# Servo motor, 400 W, 60 mm flange

## Who needs it and why
- We sell sets of a servo motor and its amplifier online to small machine builders.
- Buyers return motors that arrive by parcel with a rusty shaft or dirty contacts.

## What it must do
- 400 W at 3000 r/min: 1.27 N m rated, 3.8 N m peak, up to 4500 r/min
- Turn smoothly at low speed
- Report its angle to 17 bits over a serial link on 5 V. The machine may home after each start.
- It need not hold a load with the power off.
- Bear 245 N across the shaft at its end and 98 N along it

## What it fits
- Machine: 60 mm square flange, four M5 socket screws on a 70 mm circle, driven from behind the flange; pilot 50 h7, 3 mm high
- Coupling: clamps on a plain shaft, 14 h6, 30 mm long from the flange
- Amplifier: three phases from a 320 V bus; 101 V and 2.7 A at the rated point, 8.1 A peak
- Both cables unplug at the motor. Earth connects before the phases.

## Where it works
- On a metal plate in air up to 40 °C, with the winding within class B
- Coolant splash, and oil at the flange: IP65 with the plugs on, the shaft's passage excepted

## Limits
- At most 135 mm behind the flange face
- At most 50 mm from the shaft's axis to the top of the connectors, as shipped
- At most 1.6 kg

## Volume, cost and maker
- 60,000 a year
- Factory cost at most €60, for a shop price near €190
- The maker is an electric-motor factory. No plastic mould may have more than one side slide.

## Design

**What the brief loads**

1. **Load cases.** 400 W at 314 rad/s is 1.27 N m, so at 2.7 A the motor must give 0.47 N m per ampere. The bearings' centres lie 11.7 and 86 mm behind the flange face. The 245 N at the shaft's end then puts 245 × 116 / 74.3 = 383 N on the front bearing and 138 N on the rear one.

2. **Direct drive, no brake.** The load need not be held with the power off, so a brake would only add length and cost.

**A round motor in a 60 mm square**

3. **Three-piece housing.** An extruded frame stands between two die-cast brackets. The alternative is one cast cup with the front bracket in it. At 1° of draft, its 63.5 mm depth would cost 1.1 mm a side, where the frame's wall is only 2 mm. The extrusion needs no draft, and its die gives the four corner channels for the M5 screws and their key.

4. **Tie screws beside the channels.** Four M3 × 80 screws on a 62 mm circle clamp the housing. They stand at 58.5°, the cover's screws at 31.5°, so both sets fit beside the channels. The rear bearing's 138 N acts 69.5 mm behind the front joint and adds up to about 155 N to the worst tie screw.

**Torque at 2.7 A**

5. **Twelve slots, ten poles.** Eight poles would also suit twelve slots, but the winding factor falls from 0.93 to 0.87, and the rotor would catch at 24 places a turn instead of 60.

6. **Twelve single teeth.** A one-piece core must be wound by a needle through its 1.6 mm slot openings, with a free lane in the slot. With 42 turns of 0.56 mm wire, the coils fill the slot up to the liners' flaps out to a radius of 23 mm, so no lane is left. Each tooth is therefore wound in the open; then the twelve close into a ring, rib in groove. The price is twelve joints in the iron.

7. **Wiring on a board.** A ring board joins the 24 coil ends in star. It replaces loose wire joints, which would take hand labour.

8. **Rotor.** Twenty N45SH arc magnets lie in two rows on a laminated core, leaving 0.35 mm of air outside their band. The rows stand 3° apart, half of the 6° cogging period, for smooth running at low speed. At 4500 r/min each 3.5 g magnet pulls outward with 12 N; the 0.15 mm glass-fibre band would carry that alone at about 6 MPa.

**Holding the core when hot**

9. **Shrunk and bonded.** The core is 56.08 mm across in a 56 mm seat. At 150 °C the frame's bore grows by 0.17 mm, so the core drops in. Tolerances leave 0.03 to 0.13 mm of interference, and 80 K of heating takes 0.05 mm. At the loosest fit the grip is gone, so the core goes in wetted with epoxy. Peak torque shears that film at only 0.02 MPa; the hot frame's pull on it is still to be worked out.

**Shaft and bearings**

10. **Fixed in front, sliding behind.** A 6202 in front is held both ways by a shoulder and a circlip on each ring, so it takes the 98 N in either direction. A 6002 there would last about 2.5 times less. The rear 6002 slides against a 50 N wave washer, because the housing grows about 0.05 mm more than the shaft between the bearings at 60 K. An O-ring keeps its outer ring from creeping round.

11. **Shaft.** It is C45, hardened under the seal's lip. The highest nominal bending stress, 32 MPa, lies in the relief at the front bearing's shoulder (9.7 N m on 14.6 mm).

**Seventeen bits at the cost aim**

12. **Reflective, incremental encoder.** Light through the disc would need parts on both sides of it and more length. A reflective sensor needs one board and stands 1.5 mm from the disc. 512 lines divided 256 times give 131,072 counts, which is 17 bits. Homing is allowed, so battery and turn counter go, which serves the €60.

13. **Moulded cover.** A glass-filled PBT cover carries the encoder connector on a tower. The tower's opening and screw pilots all face up, so one slide forms them.

**Connectors, earth and splash**

14. **Power.** Each contact stands in a chamber of its own. Three leads pass a window in the frame and run round the rear bearing's hub to the ring board. The earth contact is a stud screwed into bare frame metal, 1.2 mm taller than the others, so it connects first.

15. **Encoder.** Five of the nine contacts are wired. The harness has a loop, so the cover lifts 30 mm before it is unplugged.

16. **Seals.** An oil seal sits in the pilot, O-rings on the three spigots, and rubber under both connectors. For the parcel, soft caps close the connectors and waxed anti-rust paper wraps the shaft.

**Making**

- Frame: 6063-T6, extruded, bored, milled and painted; the earth seat stays bare.
- Brackets: A380, die-cast. The front one's pilot, flange face, seal bore and bearing seat are turned in one chucking, so they run true to each other.
- Laminations: M400-50A, 0.5 mm, stamped and interlocked in the die, 86 to a tooth and 43 to a rotor pack.
- Shaft: cold-formed, turned, hardened and ground.
- Cover, receptacles, insulators: PBT-GF30 V0, moulded. Encoder carrier: PPS-GF40.
- Encoder hub: 6061-T6, with bore and disc seat turned in one chucking.
- Bought: bearings, circlips, oil seal, O-rings, magnets, code disc, sensor and screws.

**Assembly and service**

1. Fit each tooth with insulators, pins and liners, and wind it.
2. Close the twelve teeth round a mandrel, pot them, and solder on the ring board.
3. Put the wetted core into the hot frame, up to its shoulder.
4. Fit the earth stud and power receptacle; solder the three leads from the open rear.
5. Press rings and packs on the shaft; bond and band the magnets; press on the rear bearing.
6. Build the rotor into the front bracket, add the oil seal, and join it to the frame.
7. Fit the rear bracket and tighten the tie screws.
8. Screw on the encoder hub. Bond the disc while the shaft turns, so that its track is centred; then set the reader by its signals.
9. Plug in the harness, close the cover, cap and wrap.

For service, four screws free the cover and give access to the encoder. The potted stator isn't repairable.

**Check against the brief**

- 1.27 N m rated: to be tested. The estimate is 1.33 N m in the air gap less 0.05 lost, a margin of 0.01. If it falls short, the stack must grow; the length limit leaves 13 mm.
- 3.8 N m peak at 8.1 A: to be tested; estimated at 3.82.
- 101 V at the rated point: to be tested. The 320 V bus can supply it; the insulation is to be tested on that bus.
- 4500 r/min and smooth running: to be tested.
- 17 bits: 131,072 counts, once the encoder board has the chip that divides the sine and cosine. It isn't in the model yet, nor is the serial driver; accuracy to be tested.
- Shaft loads: met in strength. The front bearing sees 383 N against a static rating near 3.7 kN. In the shaft, 32 MPa tripled for sharp grooves is 96, against over 200 for C45 in fatigue. Bearing life is to be tested.
- Class B in 40 °C air: to be tested. Copper loses 3 × 2.7² × 1.36 = 30 W cold and about 41 W hot. The estimated rise of 80 K leaves no margin; a longer stack would add some.
- Flange and pilot: met. Shaft end: missed. It keeps its 14 mm only up to 3.6 mm from the flange face, just outside the pilot, so on 26.4 of the 30 mm. For the full length, the seal's bore and its track must be 14 mm too. An M5 head has about 1 mm round it in its channel.
- Amplifier link, 5 V serial: to be tested.
- Plugs: met. Both cables unplug at the motor, and earth connects first by 1.2 mm.
- IP65: to be tested.
- Length: met, 122 of 135 mm, to the encoder receptacle's rear edge.
- Height: met, 43.1 of 50 mm, over the power cap.
- Mass: met, 1.4 of 1.6 kg.
- Parcel: caps and wrap are there; a transit test is to be done.
- One slide a mould: met; only the cover needs one.
- €60: not costed; quotes for 60,000 a year are needed before release. The cast brackets, extruded frame, moulded cover and incremental encoder serve it.

Weak spots still open: the core relies on epoxy at the loosest fit when hot, the frame's thinnest places may yield a little at the tightest, and the rear bearing's aluminium seat gains about 0.02 mm of play when hot. The core's band must be cut from ±0.04 to ±0.01 mm, which keeps about 0.01 mm of interference when hot and eases the frame, and the rear seat must be given a steel sleeve. The encoder board may reach an estimated 90 °C, so its sensor is rated to 105 °C; the JST GH plug and socket, rated to 85 °C, must be exchanged.

design.py (build123d, millimetres) builds the pieces and their assembly, and ends with product, the parts list, where each made piece names the folder of its shop programs. Its other words: bodies: what moves as one, the first standing still; joins: how the copies of a body hold; joints: a tree, each at 0 in the pose drawn; loose: taken away before the rest moves; cables: drawn only; order: each copy with the way it comes from, and how far; show: about six seconds of the product at work; stands: false if it is held, hung or bolted down; mounted: what a wall, door or bench holds; in_place: wound, tied or threaded where it sits; carries: the load of its use; yearly: how many are made in a year; spec: the ratings, loads, sizes and flows of such a product; drives: what moves each axis; tools: tool points with their payload; tolerances: datums, sizes and fits that matter, by piece. Part 1 of 2:

FILE: design.py
"""400 W AC servo motor with a 60 mm flange: 10 poles, 12 slots, oil seal, 17-bit encoder, no brake.

Pieces on the shaft's axis have z along it, pointing to the rear, and y toward the connectors.
"""

import math

from build123d import *


# Body
SIDE = 60
RECESS = 10.5  # the four corner channels clear M5 socket screws and their key
RECESS_R = 5
EDGE_R = 0.8
BLEND_R = 0.4  # inside corners of mouldings
DRAFT = 1
CORE_DRAFT = 2.5
LEAD_IN = 0.4
EDGE_BREAK = 0.3  # round the rear bracket's turned face
FRONT_L = 16.5
FRAME_L = 63.5
REAR_L = 15.5
COVER_L = 25
REAR_AT = FRONT_L + FRAME_L
COVER_AT = REAR_AT + REAR_L

# Mounting face: the 60 mm servo flange, four M5 on PCD 70, pilot 50 h7, shaft 14 h6
FLANGE_T = 6.5
FLANGE_R = 4
ROOT_R = 1
BOLT_PCD = 70
BOLT_HOLE = 5.8
PILOT_D = 49.99
PILOT_H = 3
UNDERCUT_W, UNDERCUT_DEPTH = 1.2, 0.2  # at the pilot's root
END_D = 13.995
END_L = 30
PILOT_LIMITS, END_LIMITS = (49.975, 50), (13.989, 14)  # h7 and h6

# Tie screws and cover screws share one circle, in opposite pinwheels
SCREW_PCD = 62
COVER_ANGLE = 31.5
TIE_ANGLE = 90 - COVER_ANGLE
M3_CLEAR = 3.4
M3_DRILL = 2.5
M3_DEPTH = 7
M3_DRILLED = 9
PAN_M3 = (5.6, 2.4)  # ISO 7045
SEMS_T = 0.8  # captive spring washer
LONG_L, SHORT_L = 10, 8
TIE_L = 80
NOTCH_DEPTH = 4
NOTCH_R = 3.4

# Spigots of both brackets, each with an O-ring of 1 mm cord
FRONT_BORE = 55
STATOR_BORE = 56
SPIGOT_L = 2.8
SPIGOT_PLAY = 0.03
SPIGOT_WALL = 2.4
SPIGOT_BEVEL = 1  # inside the tip, away from the winding
CORD = 1
GROOVE_FROM = 0.5
GROOVE_W = 1.4
GROOVE_DEPTH = 0.8
MOUTH, MOUTH_L = 0.7, 0.6  # each bore opens wider than its O-ring stands

# Oil seal
SEAL_D = 36
SEAL_W = 5.4
SEAL_SEAT = 3  # behind the flange face
SEAL_OVERSIZE = 0.2  # of its rubber jacket
SEAL_CHAMFER = 1
SEAL_RIM_D = 32
SEAL_RING_D = 33.8  # the fine groove in its rim
SEAL_HUB_D = 21
SEAL_RIBS = 4
SEAL_RIB_ANGLE = 13

# Bearings as bore, outside, width, ball diameter; their clips and spring
FRONT_BEARING = (15, 35, 11, 6)  # 6202, fixed
REAR_BEARING = (15, 32, 9, 4.8)  # 6002, sliding
FRONT_BEARING_AT = 6.2
REAR_BEARING_AT = 81.5
FRONT_SHOULDER = FRONT_BEARING_AT + FRONT_BEARING[2]
FRONT_SEAT_D = FRONT_BEARING[1] - 0.01  # M6; with the k5 journal it takes 9 um of the 11 to 25 that a C3 bearing has
FRONT_SEAT_LIMITS = (34.98, 34.996)  # M6
FRONT_LAND_D = FRONT_BEARING[1] + 0.05  # ahead of the circlip's groove, where the ring slips through
SEAT_LEAD_IN = 0.6
FRONT_WEB_D = 30
BORE_CLIP_GROOVE, BORE_CLIP_SLOT, BORE_CLIP_T = 37, 1.6, 1.5  # DIN 472, 35 x 1.5
BORE_CLIP_B, BORE_CLIP_LUG, BORE_CLIP_HOLE, BORE_CLIP_GAP = 3.4, 5.4, 2.5, 6.8
SHAFT_CLIP_GROOVE, SHAFT_CLIP_SLOT, SHAFT_CLIP_T = 14.3, 1.1, 1  # DIN 471, 15 x 1
SHAFT_CLIP_B, SHAFT_CLIP_LUG, SHAFT_CLIP_HOLE, SHAFT_CLIP_GAP, SHAFT_CLIP_WIDE = 2.2, 3.6, 1.7, 3.3, 3.4
WAVE_OD, WAVE_ID, WAVE_T, WAVE_H, WAVE_ROOM = 31.6, 26.4, 0.4, 1.9, 1.6  # 3.0 high when free, 50 N in its room
CREEP_CORD, CREEP_GROOVE_D, CREEP_GROOVE_AT, CREEP_GROOVE_W = 1.5, 34.4, 3, 2  # an O-ring keeps the sliding ring from creeping round
SHIM_OD, SHIM_ID, SHIM_T = 31.8, 22, 0.2  # DIN 988; it keeps the spring's crests off the aluminium

# Inside of the brackets
FRONT_HUB_D = 41
FRONT_FLOOR = 4.5
FRONT_RIBS = 8
FRONT_HUB_END, FRONT_RIB_TOP = 18.7, 17  # the end turns lie 2 clear of hub and spigot, and 3.5 of the ribs
REAR_HUB_D = 38
REAR_HUB_AT = 1
REAR_FLOOR = 11.5
REAR_WEB_D = 13  # a narrow gap round the shaft keeps grease and dust from the disc
REAR_SEAT_D = REAR_BEARING[1] + 0.01
REAR_SEAT_LIMITS = (32, 32.016)  # H6
REAR_SEAT_END = REAR_BEARING_AT - REAR_AT + REAR_BEARING[2] + WAVE_ROOM + SHIM_T
REAR_RIBS = 4
REAR_RIB_TOP = 5
RIB_T = 2
CELL_R = 0.6
COVER_SPIGOT_D = 49.7
COVER_SPIGOT_L = 4
COVER_CORD, COVER_MOUTH = 1.5, 1
COVER_GROOVE_FROM, COVER_GROOVE_W, COVER_GROOVE_D = 0.8, 2.1, 47.6
CARRIER_SEAT_D = 44

# Both cores leave their dies as interlocked packs, whose height the die holds within half a sheet
SHEET = 0.5
SHEETS = 86
STACK_L = SHEET * SHEETS
STACK_AT = 26.5
STACK_END = STACK_AT + STACK_L
INTERLOCK_D, INTERLOCK_H, INTERLOCK_TIGHT = 1.2, 0.25, 0.02

# Stator: twelve teeth, each wound by itself, whose yokes butt steel on steel
SLOTS = 12
PITCH = 360 / SLOTS
SHRINK = 0.08  # the frame goes on at 150 C, over a film of epoxy that its heat cures
STATOR_D = STATOR_BORE + SHRINK
STATOR_BAND = 0.04  # each way, over the closed ring of teeth
STATOR_ID = 35
TOOTH_W = 4.5
SHOE_R = 18.6  # where the shoe meets the tooth
SHOE_TIP = 0.7
SLOT_GAP = 1.6
YOKE_R = 24.9  # the flat slot floors
SLOT_R = 0.5
JOINT_R, JOINT_RIB_D = 26.9, 1  # a half-round rib on one side of the yoke, its groove on the other
BACK_GROOVE_R, BACK_GROOVE_W = 26.3, 2  # the winder holds the tooth by it
TOOTH_INTERLOCKS = [(21.3, 0), (24.3, 0)]
PEG_R, PEG_D, PEG_L, PEG_TIGHT = 18.7, 1.1, 1.5, 0.02

# Insulation and winding
LINER_T = 0.25
LINER_LAP = 1.8  # past each end of the stack, on the insulator's foot
LINER_LIP, LINER_FLAP, LINER_PLAY = 2.5, 6.6, 0.02
FOOT_H, FOOT_IN, FOOT_OUT, FOOT_W = 2, 17.75, 27.2, 11.6
GATE_R, GATE_W, GATE_H, GATE_STUB = 25.8, 0.8, 1.4, 0.5  # at one end of the foot, in the 2 mm gap to the next; the resin closes round the stub
CROWN_H, CROWN_R = 2.6, 0.6
BED = TOOTH_W / 2 + LINER_T + LINER_PLAY
WIRE_D, ENAMEL_D = 0.56, 0.63  # IEC 60317, grade 2 at its largest
LAYERS = (9, 8, 9, 8, 6, 2)  # turns, each layer in the grooves of the one below
TURNS = sum(LAYERS)
COIL_IN, COIL_OUT = SHOE_R + LINER_T + LINER_PLAY, YOKE_R - LINER_T - LINER_PLAY
COIL_BUILD = ENAMEL_D * (1 + (len(LAYERS) - 1) * math.sqrt(3) / 2)
COIL_OHMS, RATED_A = 0.34, 2.7
INNER_CHEEK_W, INNER_CHEEK_H, REAR_CHEEK_IN = 8, 4.8, 16.6
OUTER_CHEEK_T, OUTER_CHEEK_TOP, OUTER_CHEEK_H = 1.3, 6.4, 5.4
TERMINAL_R, TERMINAL_Y, TERMINAL_D, TERMINAL_L, TERMINAL_IN = 17.65, 2.3, 0.8, 6, 2.2
TIE_OFF_D, TIE_OFF_H = 2, 1.2  # two turns of the wire round a terminal
RESIN_D, RESIN_H, RESIN_BEVEL, REAR_RESIN_ID = 54.8, 6.5, 2.2, 32.8
BOARD_T = 1.6
WIRING_OD, WIRING_ID = 47.5, 33
WIRING_AT = STACK_END + RESIN_H
TERMINAL_HOLE, PHASE_HOLE = 1, 1.1
PHASE_R, PHASE_POCKET_D, PHASE_POCKET_H = 20, 2.4, 0.8
PHASE_TEETH = (6, 10, 2)  # where U, V and W begin

# Rotor
POLES = 10
STAGGER = 3  # half a cogging period
CORE_D = 28.8
CORE_BORE = 18
CORE_RIB = (0.8, 0.5)  # width and height of the ribs between magnets
CORE_PCD, CORE_HOLE = 24, 2.4
MAGNET_T, MAGNET_EDGE, MAGNET_ARC = 2.6, 2.4, 32
MAGNET_ROOM = 0.8  # between the rows, for the tolerances of packs and magnets
MAGNET_L = (STACK_L - MAGNET_ROOM) / 2
ROTOR_D = CORE_D + 2 * MAGNET_T
BAND_T = 0.15
BALANCE_D, BALANCE_T, BALANCE_HOLE = 32, 1.5, 2.8
JOURNAL_D = 15.005
JOURNAL_LIMITS = (15.001, 15.009)  # k5
END_SHOULDER, END_CONE, END_CHAMFER = 3.6, 1.4, 0.8  # the cone leads the seal's lip on
COLLAR_D = 20
KNURL_D = CORE_BORE + 0.04
NECK_D = 17.6
TAIL_D = 7.99
STEP_D = 12
TAIL_END = 102
RELIEF_W, RELIEF_DEPTH = 1.5, 0.2
CENTRE_D, TAIL_CENTRE_D = 3, 4

# Encoder
HUB_D, HUB_FLANGE_D, HUB_FLANGE_T, HUB_L, HUB_BORE = 12, 18, 1.5, 7.5, 8.01
HUB_AT = 97
HUB_DEPTH = TAIL_END - HUB_AT + 0.5
DISC_OD, DISC_ID, DISC_T, DISC_PLAY = 25, 10, 1, 0.2  # its track is centred before the adhesive sets
DISC_AT = HUB_AT + HUB_L
TRACK_R = 10
SENSOR_SIDE, SENSOR_H, SENSOR_GAP = 4, 0.9, 1.5
ENCODER_AT = DISC_AT + DISC_T + SENSOR_GAP + SENSOR_H
CARRIER_H = ENCODER_AT - COVER_AT
CARRIER_D, CARRIER_ID, CARRIER_WALL, CARRIER_FOOT = 43.6, 27.6, 1.8, 2.4
CARRIER_PCD, CARRIER_SCREWS, CARRIER_RIB_T = 37.8, 2, 6
CARRIER_FLAT = 21  # from the axis; the gate's stub stands on this flat, clear of the seat
POST_PCD, POST_ANGLE, POST_D, POST_HOLE, POST_DEPTH, POST_CORE = 35, 30, 5, 1.9, 6, 2.4
ENCODER_D, ENCODER_ID, ENCODER_HOLE = 44, 8, 2.4
ENCODER_NOTCH = 6.4  # the carrier's screws and their driver pass the board here
SOCKET_AT = (4, 12)
SOCKET, PLUG, PLUG_IN, WAYS, WAY_PITCH = (9.5, 4.05, 4.25), (7.5, 5.7, 2.9), 3.2, 5, 1.25  # JST GH
PLUG_LEVEL, PLUG_TIGHT = 1.9, 0.02

# Leads
PHASE_LEAD_D, SIGNAL_LEAD_D = 1.2, 0.8
LOOP_Y, LOOP_AT, LOOP_R = -6, 114.8, 2.7  # the harness turns here, so that the cover lifts 30 before it is unplugged
RING_AT, DEEP_AT, RING_R = 82.4, 84, 23  # the phase leads lie in the cored ring round the rear hub

# Encoder cover
COVER_D = 54
COVER_WALL = 2
COVER_DRAFT = 0.7
COVER_EDGE_R = 1
EAR_T = 4
EAR_HALF = 3.2
TOWER_X = 6
TOWER_W, TOWER_L = 25, 18.6
TOWER_TOP = 27.6
TOWER_AT = COVER_L - TOWER_L / 2
TOWER_H = 11
TOWER_BOSS, TOWER_BOSS_R, TOWER_PILOT, PILOT_WALL, PILOT_BOSS_H = 5.8, 3, 6.4, 1.4, 5.8
SLIDE_DRAFT = 0.6

# Connectors
PIN_D, PIN_TAIL, PIN_BLADE, PIN_COLLAR_D, PIN_COLLAR_T = 1, 3.2, 3.6, 1.7, 0.6
PIN_FLOOR, PIN_TIGHT = 2, 0.01  # the pin is knurled where the floor holds it
SHROUD_WALL, TAIL_ROOM_R = 1.2, 1.9
M2_CLEAR, M2_DRILL = 2.2, 1.6
POWER_HEAD, SIGNAL_HEAD = 4.5, 3.8  # countersunk, ISO 10642 and ISO 7046
M2_DEPTH, M2_DRILLED = 3.6, 4.6
POWER_SCREW_L, SIGNAL_SCREW_L = 6, 10
INSERT_D, INSERT_L = 3, 3
POWER_X, POWER_AT = -5.5, 70.3
POWER_BASE = (27.5, 18, 3.4)
POWER_SHROUD = (16.6, 7.6, 9.2, 2.3)  # length, width, top over the base's underside, corner radius
POWER_SCREW = (11, 5.7)
POWER_PITCH, BARRIER_T = 3.2, 0.8  # each contact stands in a chamber of its own: 4 mm of creepage, where 250 V asks 2.5
POWER_PINS = [(2 + POWER_PITCH * k, 0) for k in (-1, 0, 1)]  # U, V, W
WELL_W, WELL_L, WELL_BACK = 2.2, 5.6, 1.7  # under each contact, for its solder joint and lead
SKIRT_H, SKIRT_BACK, SKIRT_PLAY = 1.5, 2.5, 0.2  # it lines the frame's window, for 2.5 of creepage from the solder tails to earth
EARTH_X, EARTH_LEAD = -5.4, 1.2  # the earth contact stands so much taller than the others: it makes first and breaks last
EARTH_THREAD, EARTH_AF, EARTH_HEX_H = 3.5, 3, 1.3
LOCK_OD, LOCK_ID, LOCK_T, LOCK_H, LOCK_LAND = 4, 2.2, 0.35, 0.5, 0.3  # the washer under its hexagon, 0.6 high when free
EARTH_SEAT_W, EARTH_SEAT, EARTH_RELIEF_D, EARTH_RELIEF, EARTH_TAPPED = 4.2, 0.7, 2.4, 0.2, 4.9  # in the frame
EARTH_POCKET, EARTH_HOLE = 3.8, 1.1  # in the receptacle
WINDOW, WINDOW_AT, WINDOW_R = (10.6, 7.7), (POWER_PINS[1][0], -1.75), 2.2  # in the frame
SEALED, SEALED_BACK, SEALED_R = (14.8, 8), 1.6, 3.5  # what the seal surrounds: window and earth contact
POWER_SEAL_W, POWER_SEAL_H, POWER_SEAL_LAND = 1, 1.5, 0.9
POWER_GROOVE_W, POWER_GROOVE_H = 1.5, 1.2
GASKET_T, GASKET_GAP, GASKET_BAND = 1.5, 1.15, 1.5
PAD_SIDE, PAD_R, PAD_AT = 4.1, 1.4, (10.35, 7.15)  # under the encoder receptacle's corners
SIGNAL_BASE = (27, 21.4, 3.2)
SIGNAL_FRONT_R = 2
SIGNAL_RELIEF = (20, 1.3, 1.3)  # under the base's front edge: length, depth, height
SIGNAL_STEPS = ((25, 16.6, 0.6, 6.6), (23.2, 13.6, 0.5, 6.7))  # length, width, rise, corner radius; the plug seals on the upper one
SIGNAL_SHROUD = (19.6, 9.6, 9, 4)
SIGNAL_SCREW = (10.2, 7)
SIGNAL_PINS = [(2.8 * (k - 2), -1.4) for k in range(5)] + [(2.8 * (k - 1.5), 1.4) for k in range(4)]
SIGNAL_FLOOR = 4

# Dust caps, as rows of height, length, width and corner radius
POWER_CAP = [(0, 19.7, 10.6, 3), (1, 19.6, 10.5, 3), (2, 19.4, 10.3, 3), (3, 19.2, 10.1, 3), (4, 18.8, 9.7, 3), (5.2, 17.9, 9, 3),
             (6.1, 15.6, 7.7, 3), (6.7, 11.4, 6.2, 2.7), (7.3, 6.8, 4.6, 2.1), (8.1, 3.6, 3, 1.4), (8.6, 1.2, 1.1, 0.5)]
SIGNAL_CAP = [(0, 23.8, 13.8, 3.4), (1, 24, 14, 3.4), (2, 24.2, 14.2, 3.4), (3, 24.3, 14.3, 3.4), (4, 24, 14, 3.4), (5.2, 22.5, 12.6, 3.4),
              (6, 19.4, 10.6, 3.4), (6.5, 13.4, 7.8, 3), (7, 7.4, 5.2, 2.3), (7.7, 3.8, 3.2, 1.5), (8.1, 1.2, 1.1, 0.5)]
POWER_CAP_AT, SIGNAL_CAP_AT = 4.5, 4.4  # rims over the receptacles' undersides
CAP_GRIP, CAP_MOUTH = 0.3, 0.6

# Shipping wrap
WRAP_D = 15.8
WRAP_LIFT, WRAP_PLAY = 0.4, 0.1
WRAP_FOLD = [(7.8, 4.5, 28), (8.4, 0.3, 29.5), (7.6, -6, 30.5), (6, -3.7, 32.7), (4.5, 6.8, 32), (-1, 8, 32),
             (-4, 6.8, 33.3), (-6, -1.4, 37.5), (-2, -5.4, 35.2)]  # its corners: across, up, and out from the flange
RUBBER_TURNS = [(17.6, 9, 0.15), (17.9, -7, 0), (19.3, -4, 0.05)]  # place, lean, lift
RUBBER_W, RUBBER_T = 1.5, 0.9

BASE = (Align.CENTER, Align.CENTER, Align.MIN)
FLIP = Rot(180, 0, 0)


def polar(radius, angle):
    return radius * math.cos(math.radians(angle)), radius * math.sin(math.radians(angle))


def turned(point, angle):
    return polar(math.hypot(*point), math.degrees(math.atan2(point[1], point[0])) + angle)


def on_circle(pcd, count, first):
    return [polar(pcd / 2, first + 360 * k / count) for k in range(count)]


def diagonal(corner, hand):
    return [(corner[0], hand * corner[1]), (-corner[0], -hand * corner[1])]


# One diagonal of each receptacle takes its own screws, the other the inserts for the plug's
POWER_SCREWS, POWER_INSERTS = diagonal(POWER_SCREW, -1), diagonal(POWER_SCREW, 1)
SIGNAL_SCREWS, SIGNAL_INSERTS = diagonal(SIGNAL_SCREW, 1), diagonal(SIGNAL_SCREW, -1)


def slope(length, angle):
    return length * math.tan(math.radians(angle))


def half_section(*corners):
    """The section of a round feature, from corners given as diameter and z."""
    with BuildSketch(Plane.XZ) as section:
        Polygon(*[(d / 2, z) for d, z in corners], align=None)
    return section.sketch


def body_outline():
    """The square with four corner channels that frame and brackets share."""
    with BuildSketch() as outline:
        Rectangle(SIDE, SIDE)
        with GridLocations(SIDE, SIDE, 2, 2):
            RectangleRounded(2 * RECESS, 2 * RECESS, RECESS_R, mode=Mode.SUBTRACT)
        fillet([v for v in outline.vertices() if max(abs(v.X), abs(v.Y)) > SIDE / 2 - EDGE_R], EDGE_R)
    return outline.sketch


def spigot_corners(bore, face, way):
    """A spigot's outside, from the joint face to its tip, with the O-ring's groove."""
    d, floor = bore - SPIGOT_PLAY, bore - 2 * GROOVE_DEPTH
    run = [(d, 0), (d, GROOVE_FROM), (floor, GROOVE_FROM), (floor, GROOVE_FROM + GROOVE_W), (d, GROOVE_FROM + GROOVE_W),
           (d, SPIGOT_L - LEAD_IN), (d - 2 * LEAD_IN, SPIGOT_L)]
    return [(across, face + way * along) for across, along in run]


def blind_holes(places, z, way, d, depth, drill, drilled):
    """Tapped holes that enter the face at z, each with the drill's run-on and point."""
    with BuildPart() as hole:
        revolve(half_section((0, 0), (d, 0), (d, way * depth), (drill, way * depth), (drill, way * drilled), (0, way * (drilled + slope(drill / 2, 20)))))
    return [Pos(x, y, z) * hole.part for x, y in places]


# ---------------------------------------------------------------- housing


def front_pockets():
    """The cored pockets between the front bracket's ribs, and the recess that sets ribs and hub back from the end turns"""
    tip, mouth = FRONT_L + SPIGOT_L, FRONT_BORE - 2 * SPIGOT_WALL
    with BuildPart() as recess:
        revolve(half_section((0, FRONT_HUB_END), (FRONT_HUB_D - 2 * SPIGOT_BEVEL, FRONT_HUB_END), (FRONT_HUB_D + 2 * SPIGOT_BEVEL, FRONT_RIB_TOP),
                             (mouth - 2 * SPIGOT_BEVEL, FRONT_RIB_TOP), (mouth + 2 * SPIGOT_BEVEL, tip), (0, tip)))
        fillet(recess.faces().sort_by(Axis.Z)[0].edges(), EDGE_R)
    with BuildPart() as pocket:
        with BuildSketch() as outline:
            Circle(mouth / 2)
            Circle(FRONT_HUB_D / 2, mode=Mode.SUBTRACT)
            half = 180 / FRONT_RIBS
            with Locations((RIB_T / 2 / math.sin(math.radians(half)), 0)):
                Polygon((0, 0), polar(SIDE, -half), polar(SIDE, half), align=None, mode=Mode.INTERSECT)
            fillet(outline.vertices(), 1.8)
        extrude(amount=tip - FRONT_FLOOR, taper=CORE_DRAFT)
        fillet(pocket.faces().sort_by(Axis.Z)[-1].edges(), EDGE_R)
    return [recess.part] + [Pos(0, 0, tip) * Rot(180, 0, 360 * k / FRONT_RIBS) * pocket.part for k in range(FRONT_RIBS)]


def front_body(length):
    """The flange's square, with the four corner channels sunk to its back and every edge round them blended."""
    side = 2 * (RECESS + slope(length, DRAFT))
    with BuildPart() as channel:
        with BuildSketch(Plane.XY.offset(length)):
            RectangleRounded(side, side, RECESS_R + slope(length, DRAFT))
        extrude(amount=FLANGE_T - length, taper=DRAFT)
        fillet(channel.faces().sort_by(Axis.Z)[0].edges(), ROOT_R)
    with BuildPart() as body:
        with BuildSketch():
            RectangleRounded(SIDE, SIDE, FLANGE_R)
        extrude(amount=length, taper=DRAFT)
        with GridLocations(SIDE, SIDE, 2, 2):
            add(channel.part, mode=Mode.SUBTRACT)
        fillet([e for e in body.edges(Select.NEW) if e.center().Z < length - EDGE_R], EDGE_R)
    return body.part


def pilot_corners():
    """The pilot from its face to its root, with the undercut that lets a sharp-edged bore seat on the flange."""
    root = PILOT_D - 2 * UNDERCUT_DEPTH
    return [(PILOT_D - 2 * LEAD_IN, -PILOT_H), (PILOT_D, LEAD_IN - PILOT_H), (PILOT_D, -UNDERCUT_W), (root, -UNDERCUT_W / 2), (root, 0)]


def front_bore_corners():
    """Seal bore, the circlip's land, and the bearing's seat to its shoulder, each with a lead-in"""
    return [(SEAL_D + 2 * SEAL_CHAMFER, -PILOT_H), (SEAL_D, SEAL_CHAMFER - PILOT_H), (SEAL_D, SEAL_SEAT),
            (FRONT_LAND_D + LEAD_IN, SEAL_SEAT), (FRONT_LAND_D, SEAL_SEAT + LEAD_IN), (FRONT_LAND_D, FRONT_BEARING_AT - BORE_CLIP_SLOT),
            (FRONT_SEAT_D + SEAT_LEAD_IN, FRONT_BEARING_AT), (FRONT_SEAT_D, FRONT_BEARING_AT + SEAT_LEAD_IN), (FRONT_SEAT_D, FRONT_SHOULDER)]


def make_front_bracket():
    tip = FRONT_L + SPIGOT_L
    with BuildPart() as bracket:
        add(front_body(FRONT_L))
        revolve(half_section((0, -PILOT_H), *pilot_corners(), (0, 0)))
        revolve(half_section((0, FRONT_L), *spigot_corners(FRONT_BORE, FRONT_L, 1), (0, tip)))
        revolve(half_section((0, -PILOT_H), *front_bore_corners(), (FRONT_WEB_D, FRONT_SHOULDER), (FRONT_WEB_D, tip), (0, tip)), mode=Mode.SUBTRACT)
        with Locations((0, 0, FRONT_BEARING_AT - BORE_CLIP_SLOT)):
            Cylinder(BORE_CLIP_GROOVE / 2, BORE_CLIP_SLOT, align=BASE, mode=Mode.SUBTRACT)
        add(front_pockets(), mode=Mode.SUBTRACT)
        with PolarLocations(BOLT_PCD / 2, 4, 45):
            Hole(BOLT_HOLE / 2)
        add(blind_holes(on_circle(SCREW_PCD, 4, TIE_ANGLE), FRONT_L, -1, 3, M3_DEPTH, M3_DRILL, M3_DRILLED), mode=Mode.SUBTRACT)
    return bracket.part


def frame_bore_corners():
    """The frame's bore from the rear: lead-in, stator seat, its shoulder, and the front spigot's seat."""
    shoulder = STACK_AT - FRONT_L
    return [(STATOR_BORE + MOUTH, FRAME_L), (STATOR_BORE, FRAME_L - MOUTH_L), (STATOR_BORE, shoulder),
            (FRONT_BORE, shoulder), (FRONT_BORE, MOUTH_L), (FRONT_BORE + MOUTH, 0)]


def top_plane(x, z, height):
    """The seat of a connector: its z points up, its y to the front."""
    return Plane(origin=(x, height, z), x_dir=(1, 0, 0), z_dir=(0, 1, 0))


def make_frame():
    seat = top_plane(POWER_X, POWER_AT - FRONT_L, SIDE / 2)
    with BuildPart() as frame:
        extrude(body_outline(), amount=FRAME_L)
        revolve(half_section((0, FRAME_L), *frame_bore_corners(), (0, 0)), mode=Mode.SUBTRACT)
        with PolarLocations(SCREW_PCD / 2, 4, TIE_ANGLE):
            Hole(M3_CLEAR / 2)
        # Window for the power leads and two M2 holes for the receptacle; the one near the middle runs through the wall
        with BuildSketch(seat):
            with Locations(WINDOW_AT):
                RectangleRounded(*WINDOW, WINDOW_R)
        extrude(amount=-RECESS / 2, mode=Mode.SUBTRACT)
        add([seat * hole for hole in blind_holes(POWER_SCREWS, 0, -1, 2, M2_DEPTH, M2_DRILL, M2_DRILLED)], mode=Mode.SUBTRACT)
        # Bare seat and M2 thread for the earth contact, relieved where that thread runs out
        with BuildSketch(seat):
            with Locations((EARTH_X / 2, 0)):
                SlotCenterToCenter(-EARTH_X, EARTH_SEAT_W)
        extrude(amount=-EARTH_SEAT, mode=Mode.SUBTRACT)
        with Locations(seat * Pos(EARTH_X, 0, -EARTH_SEAT)):
            CounterBoreHole(1, EARTH_RELIEF_D / 2, EARTH_RELIEF, EARTH_TAPPED)
    return frame.part


def rear_pocket():
    """The cored ring round the rear bearing's hub, in which the phase leads lie, and the cells between its ribs; the wide ribs take screws."""
    mouth, lean = STATOR_BORE - 2 * SPIGOT_WALL, 2 * slope(REAR_RIB_TOP + SPIGOT_L, CORE_DRAFT)
    rib_tops = Plane.XY.offset(REAR_RIB_TOP)
    with BuildSketch(rib_tops) as cells:
        Circle((mouth - lean) / 2 - CELL_R)
        Circle((REAR_HUB_D + lean) / 2 + CELL_R, mode=Mode.SUBTRACT)
        for count, first, width in ((REAR_RIBS, 45, RIB_T), (CARRIER_SCREWS, 0, CARRIER_RIB_T)):
            with PolarLocations((mouth + REAR_HUB_D) / 4, count, first):
                Rectangle(RECESS, width, mode=Mode.SUBTRACT)
        fillet(cells.vertices(), 1.4)
    with BuildPart() as pocket:
        for outline in cells.sketch.faces():
            with BuildPart() as cell:
                extrude(outline, amount=REAR_FLOOR - REAR_RIB_TOP)
                draft(cell.faces().sort_by(Axis.Z)[1:-1], rib_tops, CORE_DRAFT)
                fillet(cell.faces().sort_by(Axis.Z)[-1].edges(), CELL_R)
        with BuildPart() as ring:
            revolve(half_section((0, -SPIGOT_L), (mouth + 2 * SPIGOT_BEVEL, -SPIGOT_L), (mouth, SPIGOT_BEVEL - SPIGOT_L), (mouth - lean, REAR_RIB_TOP),
                                 (REAR_HUB_D + lean, REAR_RIB_TOP), (REAR_HUB_D, REAR_HUB_AT), (0, REAR_HUB_AT)))
            fillet(ring.faces().sort_by(Axis.Z)[-1].edges(), CELL_R - 0.1)
    return pocket.part


def cover_spigot_corners():
    tip, groove = REAR_L + COVER_SPIGOT_L, REAR_L + COVER_GROOVE_FROM
    return [(COVER_SPIGOT_D, REAR_L), (COVER_SPIGOT_D, groove), (COVER_GROOVE_D, groove), (COVER_GROOVE_D, groove + COVER_GROOVE_W),
            (COVER_SPIGOT_D, groove + COVER_GROOVE_W), (COVER_SPIGOT_D, tip - LEAD_IN), (COVER_SPIGOT_D - 2 * LEAD_IN, tip)]


def notches(height):
    """The four recesses for the tie screws' heads, from their floors up."""
    x, y = polar(SCREW_PCD / 2, TIE_ANGLE)
    with BuildPart() as notch:
        with BuildSketch(Plane.XY.offset(REAR_L - NOTCH_DEPTH)):
            with Locations((x - NOTCH_R, y - NOTCH_R)):
                RectangleRounded(RECESS + NOTCH_R, RECESS + NOTCH_R, NOTCH_R, align=(Align.MIN, Align.MIN))
        extrude(amount=height, taper=-CORE_DRAFT)
    return [Rot(0, 0, 90 * k) * notch.part for k in range(4)]


def rear_seat_corners():
    return [(REAR_SEAT_D + 2 * LEAD_IN, REAR_HUB_AT), (REAR_SEAT_D, REAR_HUB_AT + LEAD_IN), (REAR_SEAT_D, REAR_SEAT_END)]


def make_rear_bracket():
    tip = REAR_L + COVER_SPIGOT_L
    with BuildPart() as bracket:
        extrude(body_outline(), amount=REAR_L, taper=DRAFT)
        add(notches(NOTCH_DEPTH), mode=Mode.SUBTRACT)
        chamfer(bracket.faces().sort_by(Axis.Z)[-1].edges(), EDGE_BREAK)
        # Spigots for frame and cover, the carrier's seat, and the sliding seat of the rear bearing with its O-ring's groove
        revolve(half_section((0, 0), *spigot_corners(STATOR_BORE, 0, -1), (0, -SPIGOT_L)))
        revolve(half_section((CARRIER_SEAT_D, REAR_L), *cover_spigot_corners(), (CARRIER_SEAT_D + 2 * LEAD_IN, tip), (CARRIER_SEAT_D, tip - LEAD_IN)))
        add(rear_pocket(), mode=Mode.SUBTRACT)
        revolve(half_section((0, REAR_HUB_AT), *rear_seat_corners(), (REAR_WEB_D, REAR_SEAT_END), (REAR_WEB_D, REAR_L), (0, REAR_L)), mode=Mode.SUBTRACT)
        with Locations((0, 0, CREEP_GROOVE_AT)):
            Cylinder(CREEP_GROOVE_D / 2, CREEP_GROOVE_W, align=BASE, mode=Mode.SUBTRACT)
        with PolarLocations(SCREW_PCD / 2, 4, TIE_ANGLE):
            Hole(M3_CLEAR / 2)
        tapped = on_circle(SCREW_PCD, 4, COVER_ANGLE) + on_circle(CARRIER_PCD, CARRIER_SCREWS, 0)
        add(blind_holes(tapped, REAR_L, -1, 3, M3_DEPTH, M3_DRILL, M3_DRILLED), mode=Mode.SUBTRACT)
    return bracket.part


def cover_drum(wall=0):
    """The cover's round body, or with a wall the room inside it."""
    d, length = COVER_D - 2 * wall, COVER_L - wall
    with BuildPart() as drum:
        revolve(half_section((0, 0), (d, 0), (d - 2 * slope(length, COVER_DRAFT), length), (0, length)))
        fillet(drum.faces().sort_by(Axis.Z)[-1].edges(), COVER_EDGE_R)
    return drum.part


def tower_opening():
    """The way through the cover's tower, which leaves a boss in each corner."""
    with BuildSketch() as opening:
        Rectangle(TOWER_W - 2 * COVER_WALL, TOWER_L - 2 * COVER_WALL - LEAD_IN)
        with GridLocations(TOWER_W, TOWER_L, 2, 2):
            RectangleRounded(2 * TOWER_BOSS, 2 * TOWER_BOSS, TOWER_BOSS_R, mode=Mode.SUBTRACT)
    return opening.sketch


def make_encoder_cover():
    top = top_plane(TOWER_X, TOWER_AT, TOWER_TOP)
    x, y = polar(SCREW_PCD / 2, COVER_ANGLE)
    mouth = COVER_D - 2 * COVER_WALL
    with BuildPart() as cover:
        add(cover_drum())
        with BuildSketch():
            with PolarLocations(0, 4):
                with Locations((x + EAR_HALF, y + EAR_HALF)):
                    RectangleRounded(RECESS + EAR_HALF, 2 * EAR_HALF, 1.5, align=(Align.MAX, Align.MAX))
        extrude(amount=EAR_T, taper=DRAFT)
        fillet(cover.edges(Select.NEW).filter_by(lambda edge: edge.center().Z > EAR_T / 4), BLEND_R)
        with BuildSketch(top.offset(-TOWER_H)):
            RectangleRounded(TOWER_W, TOWER_L - 0.02, COVER_EDGE_R)
        extrude(amount=TOWER_H, taper=SLIDE_DRAFT)
        # Room for the encoder, lead-in for the O-ring, way for the harness, two blind pilots, the rear one in a boss, and a third hole that cores a thick corner
        add(cover_drum(COVER_WALL), mode=Mode.SUBTRACT)
        revolve(half_section((0, 0), (mouth + COVER_MOUTH, 0), (mouth - COVER_MOUTH, 2 * COVER_MOUTH), (0, 2 * COVER_MOUTH)), mode=Mode.SUBTRACT)
        with BuildSketch(Plane.XY.offset(COVER_L - COVER_WALL + LEAD_IN)):
            with Locations((TOWER_X - SIGNAL_SCREW[0], TOWER_TOP - TOWER_PILOT - PILOT_WALL)):
                RectangleRounded(M2_DRILL + 2 * PILOT_WALL, PILOT_BOSS_H, BLEND_R, align=(Align.CENTER, Align.MIN))
        extrude(amount=-M2_DRILL - PILOT_WALL, taper=DRAFT)
        extrude(top * tower_opening(), amount=-TOWER_H, taper=SLIDE_DRAFT, mode=Mode.SUBTRACT)
        with BuildSketch(top):
            with Locations(*SIGNAL_SCREWS, SIGNAL_INSERTS[0]):
                Circle(M2_DRILL / 2)
        extrude(amount=-TOWER_PILOT, taper=SLIDE_DRAFT, mode=Mode.SUBTRACT)
        with BuildSketch():
            with PolarLocations(SCREW_PCD / 2, 4, COVER_ANGLE):
                Circle(M3_CLEAR / 2)
        extrude(amount=EAR_T, taper=SLIDE_DRAFT, mode=Mode.SUBTRACT)
    return cover.part


# ---------------------------------------------------------------- connectors


def shroud_outline(size, inset=0):
    with BuildSketch() as outline:
        RectangleRounded(size[0] - 2 * inset, size[1] - 2 * inset, size[3] - inset)
    return outline.sketch


def window_ring(width):
    """A band round the frame's window and the earth contact: the power seal, or its groove."""
    grown = 2 * POWER_SEAL_LAND + POWER_SEAL_W
    with BuildSketch() as ring:
        with Locations((0, -SEALED_BACK)):
            for edge, mode in ((grown + width, Mode.ADD), (grown - width, Mode.SUBTRACT)):
                RectangleRounded(SEALED[0] + edge, SEALED[1] + edge, SEALED_R + edge / 2, mode=mode)
    return ring.sketch


def receptacle(base, front_r, steps, shroud, pins, screws, head, inserts):
    """A connector body before it is hollowed: base, sealing steps, shroud, pin holes, its own two screws and two inserts for the plug's."""
    with BuildPart() as body:
        with BuildSketch() as outline:
            Rectangle(base[0], base[1])
            fillet(outline.vertices().group_by(Axis.Y)[-1], front_r)
            fillet(outline.vertices().group_by(Axis.Y)[0], EDGE_R)
        extrude(amount=base[2], taper=DRAFT)
        fillet(body.faces().sort_by(Axis.Z)[-1].edges(), 0.3)
        level = base[2]
        for length, width, rise, radius in steps:
            with BuildSketch(Plane.XY.offset(level)):
                RectangleRounded(length, width, radius)
            extrude(amount=rise, taper=10 * DRAFT)
            level += rise
        extrude(Pos(0, 0, level) * shroud_outline(shroud), amount=shroud[2] - level, taper=DRAFT)
        seat = body.faces().filter_by(Plane.XY).sort_by(Axis.Z)[-2]
        fillet(seat.inner_wires()[0].edges(), BLEND_R)
        with Locations(*pins):
            Hole((PIN_D - PIN_TIGHT) / 2)
        with Locations(*inserts):
            Hole(INSERT_D / 2)
        for x, y in screws:
            sink = half_section((0, 0), (M2_CLEAR, 0), (M2_CLEAR, base[2] - (head - M2_CLEAR) / 2), (head, base[2]), (head, level + 1), (0, level + 1))
            revolve(Pos(x, y) * sink, Axis((x, y, 0), (0, 0, 1)), mode=Mode.SUBTRACT)
    return body.part


def make_power_receptacle():
    floor, contacts = POWER_BASE[2], [EARTH_X] + [x for x, _ in POWER_PINS]
    with BuildPart() as body:
        add(receptacle(POWER_BASE, EDGE_R, (), POWER_SHROUD, POWER_PINS, POWER_SCREWS, POWER_HEAD, POWER_INSERTS))
        # Four chambers, whose unlike widths key the plug
        with BuildSketch(Plane.XY.offset(POWER_SHROUD[2])) as chambers:
            add(shroud_outline(POWER_SHROUD, SHROUD_WALL))
            with Locations(*[((a + b) / 2, 0) for a, b in zip(contacts, contacts[1:])]):
                Rectangle(BARRIER_T, POWER_SHROUD[1], mode=Mode.SUBTRACT)
            fillet(chambers.vertices().filter_by_position(Axis.X, contacts[0], contacts[-1]), BLEND_R)
        extrude(amount=floor - POWER_SHROUD[2], taper=SLIDE_DRAFT, mode=Mode.SUBTRACT)
        # A skirt round the solder tails, open toward the leads
        with BuildSketch():
            with Locations(WINDOW_AT):
                RectangleRounded(WINDOW[0] - 2 * SKIRT_PLAY, WINDOW[1] - 2 * SKIRT_PLAY, WINDOW_R - SKIRT_PLAY)
            split(bisect_by=Plane.XZ.offset(SKIRT_BACK), keep=Keep.BOTTOM)
        extrude(amount=-SKIRT_H, taper=SLIDE_DRAFT)
        # From below: a well for each solder joint, the pocket and hole for the earth contact, and the seal's groove
        with BuildSketch(Plane.XY.offset(-SKIRT_H)):
            with Locations(*[(x, y - WELL_BACK) for x, y in POWER_PINS]):
                SlotOverall(WELL_L, WELL_W, rotation=90)
        extrude(amount=SKIRT_H + floor - PIN_FLOOR, taper=SLIDE_DRAFT, mode=Mode.SUBTRACT)
        with BuildSketch():
            with Locations((EARTH_X, 0)):
                Circle(EARTH_POCKET / 2)
        extrude(amount=floor - PIN_FLOOR, taper=DRAFT, mode=Mode.SUBTRACT)
        with Locations(Pos(EARTH_X, 0, floor - PIN_FLOOR) * FLIP):
            CounterSinkHole(EARTH_HOLE / 2, EARTH_HOLE / 2 + LEAD_IN, floor)
        extrude(window_ring(POWER_GROOVE_W), amount=POWER_GROOVE_H, mode=Mode.SUBTRACT)
    return body.part


def make_encoder_receptacle():
    with BuildPart() as body:
        add(receptacle(SIGNAL_BASE, SIGNAL_FRONT_R, SIGNAL_STEPS, SIGNAL_SHROUD, SIGNAL_PINS, SIGNAL_SCREWS, SIGNAL_HEAD, SIGNAL_INSERTS))
        with Locations((0, SIGNAL_BASE[1] / 2)):
            Box(*SIGNAL_RELIEF, align=(Align.CENTER, Align.MAX, Align.MIN), mode=Mode.SUBTRACT)
        # The plug's room with its key, and the room for the solder tails
        with BuildSketch(Plane.XY.offset(SIGNAL_SHROUD[2])):
            add(shroud_outline(SIGNAL_SHROUD, SHROUD_WALL))
            with Locations((0, SIGNAL_SHROUD[1] / 2 - SHROUD_WALL)):
                RectangleRounded(SHROUD_WALL, SHROUD_WALL, 0.3, mode=Mode.SUBTRACT)
        extrude(amount=SIGNAL_FLOOR - SIGNAL_SHROUD[2], taper=DRAFT, mode=Mode.SUBTRACT)
        fillet(body.faces().filter_by(Plane.XY).filter_by_position(Axis.Z, SIGNAL_FLOOR - 0.1, SIGNAL_FLOOR + 0.1)[0].outer_wire().edges(), BLEND_R)
        with BuildSketch():
            RectangleRounded(2 * (PIN_D - SIGNAL_PINS[0][0]), SIGNAL_SHROUD[1] - 2 * SHROUD_WALL - 1, TAIL_ROOM_R)
        extrude(amount=SIGNAL_FLOOR - PIN_FLOOR, taper=DRAFT, mode=Mode.SUBTRACT)
        # Four pads fill the gasket's notches and set its squeeze
        with BuildSketch():
            with GridLocations(2 * PAD_AT[0], 2 * PAD_AT[1], 2, 2):
                RectangleRounded(PAD_SIDE, PAD_SIDE, PAD_R)
            with Locations(*SIGNAL_SCREWS, *SIGNAL_INSERTS):
                Circle(M2_CLEAR / 2, mode=Mode.SUBTRACT)
        extrude(amount=-GASKET_GAP)
    return body.part


def dust_cap(rows, shroud, rim):
    with BuildPart() as cap:
        for height, length, width, radius in rows:
            with BuildSketch(Plane.XY.offset(height)):
                RectangleRounded(length, width, radius)
        loft()
        extrude(shroud_outline(shroud, CAP_GRIP), amount=shroud[2] - rim, taper=DRAFT, mode=Mode.SUBTRACT)
        chamfer(cap.faces().sort_by(Axis.Z)[0].inner_wires()[0].edges(), CAP_MOUTH)  # lead-in
    return cap.part


def make_power_cap():
    return dust_cap(POWER_CAP, POWER_SHROUD, POWER_CAP_AT)


def make_encoder_cap():
    return dust_cap(SIGNAL_CAP, SIGNAL_SHROUD, SIGNAL_CAP_AT)


# ---------------------------------------------------------------- shaft end


def make_oil_seal():
    """A slim servo-motor seal, not a DIN 3760 size: rubber over a steel case, with the lip as it sits. The air side, on z = 0, has a ribbed groove."""
    hub, floor, fine, bore, jacket = 1.5, 4.2, 0.25, FRONT_BEARING[0], SEAL_D + SEAL_OVERSIZE
    rim = [(SEAL_RIM_D - 1.2, floor), (SEAL_RIM_D, floor - 0.6), (SEAL_RIM_D, fine), (SEAL_RIM_D + 2 * fine, 0),
           (SEAL_RING_D - 2 * fine, 0), (SEAL_RING_D, fine), (SEAL_RING_D + 2 * fine, 0), (SEAL_D - 0.8, 0), (jacket, 0.7), (jacket, SEAL_W)]
    lip = [(bore + 3, SEAL_W), (bore, floor), (bore, floor - 0.4), (bore + 1.6, floor - 1.4), (bore + 0.6, hub)]
    nose = [(SEAL_HUB_D - 1, hub), (SEAL_HUB_D - 1, hub + 0.5), (SEAL_HUB_D, hub + 0.6), (SEAL_HUB_D + 0.6, hub + 1), (SEAL_HUB_D + 0.6, floor)]
    with BuildPart() as seal:
        revolve(half_section(*rim, *lip, *nose))
        with BuildSketch(Plane.XY.offset(floor)):
            with PolarLocations((SEAL_HUB_D + SEAL_RIM_D) / 4 + fine, SEAL_RIBS, SEAL_RIB_ANGLE):
                Rectangle((SEAL_RIM_D - SEAL_HUB_D) / 2, 1)
        extrude(amount=-0.8)
    return seal.part


def end_corners():
    """The shaft from its tip to the start of the seal's track."""
    return [(END_D - 2 * END_CHAMFER, -END_L), (END_D, END_CHAMFER - END_L), (END_D, -END_SHOULDER), (JOURNAL_D, END_CONE - END_SHOULDER)]


def wrap_outline():
    """The roll of paper with its overlapping edge."""
    r = WRAP_D / 2
    with BuildSketch() as outline:
        Circle(r)
        with BuildLine():
            lap = ThreePointArc(polar(r + 0.5, 12), polar(r + 0.25, 60), polar(r - 0.1, 110))
            Polyline(lap @ 1, (0, 0), lap @ 0)
        make_face()
    return outline.sketch


def make_shaft_wrap():
    """Anti-rust paper round the shaft's end, folded shut at its tip; z = 0 is the flange face."""
    roll_end = Plane(origin=(0, WRAP_LIFT, -END_L))
    hem = [(x, y + WRAP_LIFT, 0.5 - END_L) for x, y in on_circle(WRAP_D - 0.1, 12, 0)]
    with BuildPart() as wrap:
        extrude(roll_end * wrap_outline(), amount=END_L - PILOT_H)
        ConvexPolyhedron(hem + [(x, y, -out) for x, y, out in WRAP_FOLD])
        revolve(half_section((0, -END_L), *[(d + WRAP_PLAY, z) for d, z in end_corners()], (0, END_CONE - END_SHOULDER)), mode=Mode.SUBTRACT)
    return wrap.part


def make_rubber_band():
    """Three turns round the wrap; z = 0 is the flange face."""
    with BuildPart() as band:
        for place, lean, lift in RUBBER_TURNS:
            with BuildSketch(Plane(Pos(0, WRAP_LIFT, -place) * Rot(lean, 0, 0))):
                Circle(WRAP_D / 2 + RUBBER_T + lift)
            extrude(amount=RUBBER_W / 2, both=True)
        extrude(Pos(0, WRAP_LIFT) * wrap_outline(), amount=-END_L, mode=Mode.SUBTRACT)
    return band.part


# ---------------------------------------------------------------- stator


def shoe_tip():
    """Where the shoe's back ends at the slot's mouth; the tooth lies along x."""
    return turned((STATOR_ID / 2 + SHOE_TIP, -SLOT_GAP / 2), PITCH / 2)


def shoe_angle():
    """By how much the shoe's back turns away from the tooth's flank."""
    x, y = shoe_tip()
    return math.degrees(math.atan2(y - TOOTH_W / 2, SHOE_R - x))


def tooth_outline():
    """A tooth with its shoe and its twelfth of the yoke."""
    flank = [turned((STATOR_ID / 2 - 1, -SLOT_GAP / 2), PITCH / 2), shoe_tip(), (SHOE_R, TOOTH_W / 2), (YOKE_R, TOOTH_W / 2),
             (YOKE_R, slope(YOKE_R, PITCH / 2)), polar(STATOR_D, PITCH / 2)]
    with BuildSketch() as outline:
        Polygon(*[(x, -y) for x, y in flank], *flank[::-1], align=None)
        Circle(STATOR_D / 2, mode=Mode.INTERSECT)
        Circle(STATOR_ID / 2, mode=Mode.SUBTRACT)
        with Locations((BACK_GROOVE_R, 0)):
            Rectangle(2 * BACK_GROOVE_W, BACK_GROOVE_W, align=(Align.MIN, Align.CENTER), mode=Mode.SUBTRACT)
        fillet([v for v in outline.vertices() if abs(v.Y) < slope(YOKE_R, PITCH / 2) - 1], SHEET / 2)
        for side, mode in ((1, Mode.ADD), (-1, Mode.SUBTRACT)):
            with Locations(polar(JOINT_R, side * PITCH / 2)):
                Circle(JOINT_RIB_D / 2, mode=mode)
    return outline.sketch


def make_stator_lamination():
    """One sheet of one tooth. Two half-sheared studs grip the pits of the next sheet; the hole takes the insulator's peg."""
    with BuildPart() as lamination:
        extrude(tooth_outline(), amount=SHEET)
        with Locations((PEG_R, 0)):
            Hole(PEG_D / 2)
        with Locations(*TOOTH_INTERLOCKS):
            Cylinder((INTERLOCK_D - INTERLOCK_TIGHT) / 2, INTERLOCK_H, align=BASE, mode=Mode.SUBTRACT)
            with Locations((0, 0, SHEET)):
                Cylinder(INTERLOCK_D / 2, INTERLOCK_H, align=BASE)
    return lamination.part


def liner_corners():
    """The middle of the film: lip on the shoe, flank, slot floor, and the flap between this coil and the next."""
    half = LINER_T / 2
    heel = Vector(SHOE_R + slope(half, shoe_angle() / 2), TOOTH_W / 2 + half)
    floor = YOKE_R - half
    fold = Vector(floor, slope(floor, PITCH / 2) - (half + LINER_PLAY) / math.cos(math.radians(PITCH / 2)))
    return [heel + polar(LINER_LIP, 180 - shoe_angle()), heel, Vector(floor, heel.Y), fold, fold - polar(LINER_FLAP, PITCH / 2)]


def make_slot_liner():
    """Film round one side of a coil, longer than the stack, so that it laps both insulators; z = 0 is the stack's middle."""
    with BuildPart() as liner:
        with BuildSketch():
            with BuildLine():
                FilletPolyline(*liner_corners(), radius=SLOT_R - LINER_T / 2)
            trace(line_width=LINER_T)
        extrude(amount=STACK_L / 2 + LINER_LAP, both=True)
    return liner.part

def insulator(inner_face):
    """The end cap of a tooth: a foot of the tooth's outline for the liners to lap, a crown that covers their ends, and two cheeks.

    A peg at the shoe and a tongue in the back groove, 8 apart, keep it from turning under the wire's pull.
    """
    with BuildPart() as cap:
        with BuildSketch() as foot:
            with Locations((FOOT_IN, 0)):
                Rectangle(FOOT_OUT, TOOTH_W, align=(Align.MIN, Align.CENTER))
            with Locations((YOKE_R, 0)):
                Rectangle(FOOT_OUT, FOOT_W, align=(Align.MIN, Align.CENTER))
            Circle(FOOT_OUT, mode=Mode.INTERSECT)
            fillet(foot.vertices(), BLEND_R)
        extrude(amount=FOOT_H)
        with BuildSketch(Plane.YZ.offset(SHOE_R)):
            RectangleRounded(TOOTH_W + 2 * LINER_T, 2 * CROWN_H, CROWN_R)
            split(bisect_by=Plane.XZ.offset(-FOOT_H), keep=Keep.BOTTOM)
        extrude(amount=YOKE_R - SHOE_R)
        with BuildSketch(Plane.XY.offset(FOOT_H)):
            with Locations((COIL_IN, 0)):
                RectangleRounded(COIL_IN - inner_face, INNER_CHEEK_W, BLEND_R, align=(Align.MAX, Align.CENTER))
        extrude(amount=INNER_CHEEK_H - FOOT_H, taper=SLIDE_DRAFT)
        for height, width in ((FOOT_H, FOOT_W), (OUTER_CHEEK_H, OUTER_CHEEK_TOP)):
            with BuildSketch(Plane.XY.offset(height)):
                with Locations((COIL_OUT + OUTER_CHEEK_T / 2, 0)):
                    RectangleRounded(OUTER_CHEEK_T - 2 * slope(height - FOOT_H, DRAFT), width, BLEND_R)
        loft()
        with BuildSketch():
            with Locations((PEG_R, 0)):
                Circle(PEG_D / 2 + PEG_TIGHT)
            with Locations((BACK_GROOVE_R, 0)):
                RectangleRounded(FOOT_OUT - BACK_GROOVE_R - 0.05, BACK_GROOVE_W, 0.3, align=(Align.MIN, Align.CENTER))
        extrude(amount=-PEG_L)
        chamfer([edge for face in cap.faces().group_by(Axis.Z)[0] for edge in face.edges()], 0.2)
    return cap.part


def make_front_insulator():
    return insulator(FOOT_IN)


def terminal_places():
    return [(TERMINAL_R, side * TERMINAL_Y) for side in (-1, 1)]


def make_rear_insulator():
    """Its thick inner cheek holds the two terminal pins; two pockets take the last sheet's studs."""
    with BuildPart() as cap:
        add(insulator(REAR_CHEEK_IN))
        with Locations(Plane.XY.offset(INNER_CHEEK_H)):
            with Locations(*terminal_places()):
                Hole((TERMINAL_D - PIN_TIGHT) / 2, TERMINAL_IN)
        with Locations(*TOOTH_INTERLOCKS):
            Cylinder(INTERLOCK_D / 2 + 0.1, INTERLOCK_H + 0.15, align=BASE, mode=Mode.SUBTRACT)
    return cap.part


def make_terminal_pin():
    """The knurl on its foot is drawn plain"""
    with BuildPart() as pin:
        Cylinder(TERMINAL_D / 2, TERMINAL_L, align=BASE)
        chamfer(pin.edges().filter_by(GeomType.CIRCLE), 0.2)
    return pin.part


def coil_side(radius):
    """How far a coil reaches from its tooth's middle, at that distance from the axis: to the liner's flap, or to its last layer."""
    return min(slope(radius, PITCH / 2) - (LINER_T + 2 * LINER_PLAY) / math.cos(math.radians(PITCH / 2)), BED + COIL_BUILD)


def coil_rows():
    return [COIL_IN + (COIL_OUT - COIL_IN) * k / LAYERS[0] for k in range(LAYERS[0] + 1)]


def make_coil():
    """Wound in opposite senses on neighbouring teeth, with each end tied off on a terminal pin; z = 0 is the stack's middle."""
    sag = ENAMEL_D / 4
    with BuildPart() as coil:
        with BuildSketch(Plane.YZ.offset(COIL_IN)) as former:
            RectangleRounded(2 * BED, STACK_L + 2 * CROWN_H, CROWN_R)
        with BuildSketch() as turns:
            with BuildLine():
                dips = [(radius, coil_side(radius) - sag) for radius in coil_rows()]
                for a, b in zip(dips, dips[1:]):
                    SagittaArc(a, b, sag)
                Polyline(dips[-1], (COIL_OUT, BED + sag), (COIL_OUT - sag, BED), (COIL_IN, BED), dips[0])
            make_face()
        sweep(turns.sketch, path=former.sketch.wire())
        with Locations(Plane.XY.offset(STACK_L / 2 + INNER_CHEEK_H)):
            with Locations(*terminal_places()):
                Cylinder(TIE_OFF_D / 2, TIE_OFF_H, align=BASE)
                with Locations(Pos(0, 0, TIE_OFF_H - ENAMEL_D / 2) * Rot(0, 110, 0)):
                    Cylinder(WIRE_D / 2, 2 * TIE_OFF_D, align=BASE)
                Cylinder(TERMINAL_D / 2, TIE_OFF_H, align=BASE, mode=Mode.SUBTRACT)
    return coil.part


def potting(bore, inner_face, terminals):
    """Resin round one end's turns, insulators and their gate stubs, with a bevel that leaves the phase leads their way; z = 0 is the stack's end face."""
    full = COIL_IN + (BED + COIL_BUILD - coil_side(COIL_IN)) / slope(1, PITCH / 2)
    envelope = []
    for x in (COIL_IN, full, COIL_OUT):
        reach = (CROWN_R + coil_side(x) - BED + LINER_PLAY) / math.cos(math.radians(15))
        corner = [(BED - CROWN_R + y, CROWN_H - CROWN_R + z) for y, z in on_circle(2 * reach, 12, 15)[:3]]
        envelope += [(x, side * y, z) for y, z in [(corner[0][0], 0), *corner] for side in (-1, 1)]
    with BuildPart() as wound:
        ConvexPolyhedron(envelope)
        with Locations((inner_face, 0)):
            Box(COIL_IN - inner_face, INNER_CHEEK_W, INNER_CHEEK_H, align=(Align.MIN, Align.CENTER, Align.MIN))
        with BuildSketch(Plane.YZ.offset(COIL_OUT)):
            cheek = [(FOOT_W / 2, 0), (FOOT_W / 2, FOOT_H), (OUTER_CHEEK_TOP / 2, OUTER_CHEEK_H)]
            Polygon(*cheek, *[(-y, z) for y, z in cheek[::-1]], align=None)
        extrude(amount=OUTER_CHEEK_T)
        with Locations((COIL_OUT, 0)):
            Box(RESIN_D / 2, FOOT_W, FOOT_H, align=(Align.MIN, Align.CENTER, Align.MIN))
        with Locations((GATE_R, 0)):
            Box(GATE_W + 0.2, FOOT_W / 2 + GATE_STUB, FOOT_H, align=(Align.CENTER, Align.MIN, Align.MIN))
        if terminals:
            with Locations(*terminals):
                Cylinder(TERMINAL_D / 2, RESIN_H, align=BASE)
            with Locations((inner_face, 0)):
                Box(PHASE_R + PHASE_POCKET_D - inner_face, INNER_CHEEK_W, INNER_CHEEK_H + TIE_OFF_H, align=(Align.MIN, Align.CENTER, Align.MIN))
    with BuildPart() as resin:
        revolve(half_section((bore, 0), (RESIN_D, 0), (RESIN_D, RESIN_H - RESIN_BEVEL), (RESIN_D - 2 * RESIN_BEVEL, RESIN_H), (bore, RESIN_H)))
        with BuildSketch():
            RegularPolygon(YOKE_R, SLOTS, major_radius=False, rotation=PITCH / 2)
        extrude(amount=FOOT_H, mode=Mode.SUBTRACT)
        with PolarLocations(0, SLOTS):
            add(wound.part, mode=Mode.SUBTRACT)
    return resin.part


def make_front_potting():
    return potting(STATOR_ID, FOOT_IN, [])


def coil_end(tooth, side):
    return turned((TERMINAL_R, side * TERMINAL_Y), tooth * PITCH)


def phase_angle(tooth):
    """A phase lead enters the board just outside the pin at which that phase begins."""
    return tooth * PITCH - math.degrees(math.atan2(TERMINAL_Y, TERMINAL_R))


def make_rear_potting():
    """The wiring board lies on its face; three pockets take the tips of the phase leads."""
    with BuildPart() as resin:
        add(potting(REAR_RESIN_ID, REAR_CHEEK_IN, terminal_places()))
        with Locations(*[(*polar(PHASE_R, phase_angle(tooth)), RESIN_H) for tooth in PHASE_TEETH]):
            Hole(PHASE_POCKET_D / 2, PHASE_POCKET_H)
    return resin.part


def make_wiring_board():
    with BuildPart() as board:
        with BuildSketch():
            Circle(WIRING_OD / 2)
            Circle(WIRING_ID / 2, mode=Mode.SUBTRACT)
            with Locations(*[coil_end(tooth, side) for tooth in range(SLOTS) for side in (-1, 1)]):
                Circle(TERMINAL_HOLE / 2, mode=Mode.SUBTRACT)
            with Locations(*[polar(PHASE_R, phase_angle(tooth)) for tooth in PHASE_TEETH]):
                Circle(PHASE_HOLE / 2, mode=Mode.SUBTRACT)
        extrude(amount=BOARD_T)
    return board.part


# ---------------------------------------------------------------- rotor


def shaft_corners():
    """The shaft's outline from tip to tail; z = 0 is the flange face."""
    clip, relief = FRONT_BEARING_AT - SHAFT_CLIP_SLOT, JOURNAL_D - 2 * RELIEF_DEPTH
    core_from, core_to, journal_to = STACK_AT - BALANCE_T, STACK_END + BALANCE_T, REAR_BEARING_AT + REAR_BEARING[2] + 1
    return end_corners() + [
        (JOURNAL_D, clip), (SHAFT_CLIP_GROOVE, clip), (SHAFT_CLIP_GROOVE, FRONT_BEARING_AT), (JOURNAL_D, FRONT_BEARING_AT),
        (JOURNAL_D, FRONT_SHOULDER - RELIEF_W), (relief, FRONT_SHOULDER - RELIEF_W), (relief, FRONT_SHOULDER), (COLLAR_D, FRONT_SHOULDER),
        (COLLAR_D, core_from), (KNURL_D, core_from), (KNURL_D, core_to + LEAD_IN), (NECK_D, core_to + LEAD_IN + 1), (NECK_D, REAR_BEARING_AT),
        (relief, REAR_BEARING_AT), (relief, REAR_BEARING_AT + RELIEF_W), (JOURNAL_D, REAR_BEARING_AT + RELIEF_W),
        (JOURNAL_D, journal_to - LEAD_IN), (JOURNAL_D - 2 * LEAD_IN, journal_to), (STEP_D, journal_to), (STEP_D, HUB_AT),
        (TAIL_D, HUB_AT), (TAIL_D, TAIL_END - LEAD_IN), (TAIL_D - 2 * LEAD_IN, TAIL_END)]


def make_shaft():
    """The knurl under the core is drawn plain"""
    with BuildPart() as shaft:
        front = [(0, slope(CENTRE_D / 2, 60) - END_L), (CENTRE_D, -END_L)]
        rear = [(TAIL_CENTRE_D, TAIL_END), (0, TAIL_END - slope(TAIL_CENTRE_D / 2, 60))]
        revolve(half_section(*front, *shaft_corners(), *rear))
        add(blind_holes([(0, 0)], TAIL_END, -1, 3, M3_DEPTH, M3_DRILL, M3_DRILLED), mode=Mode.SUBTRACT)
    return shaft.part
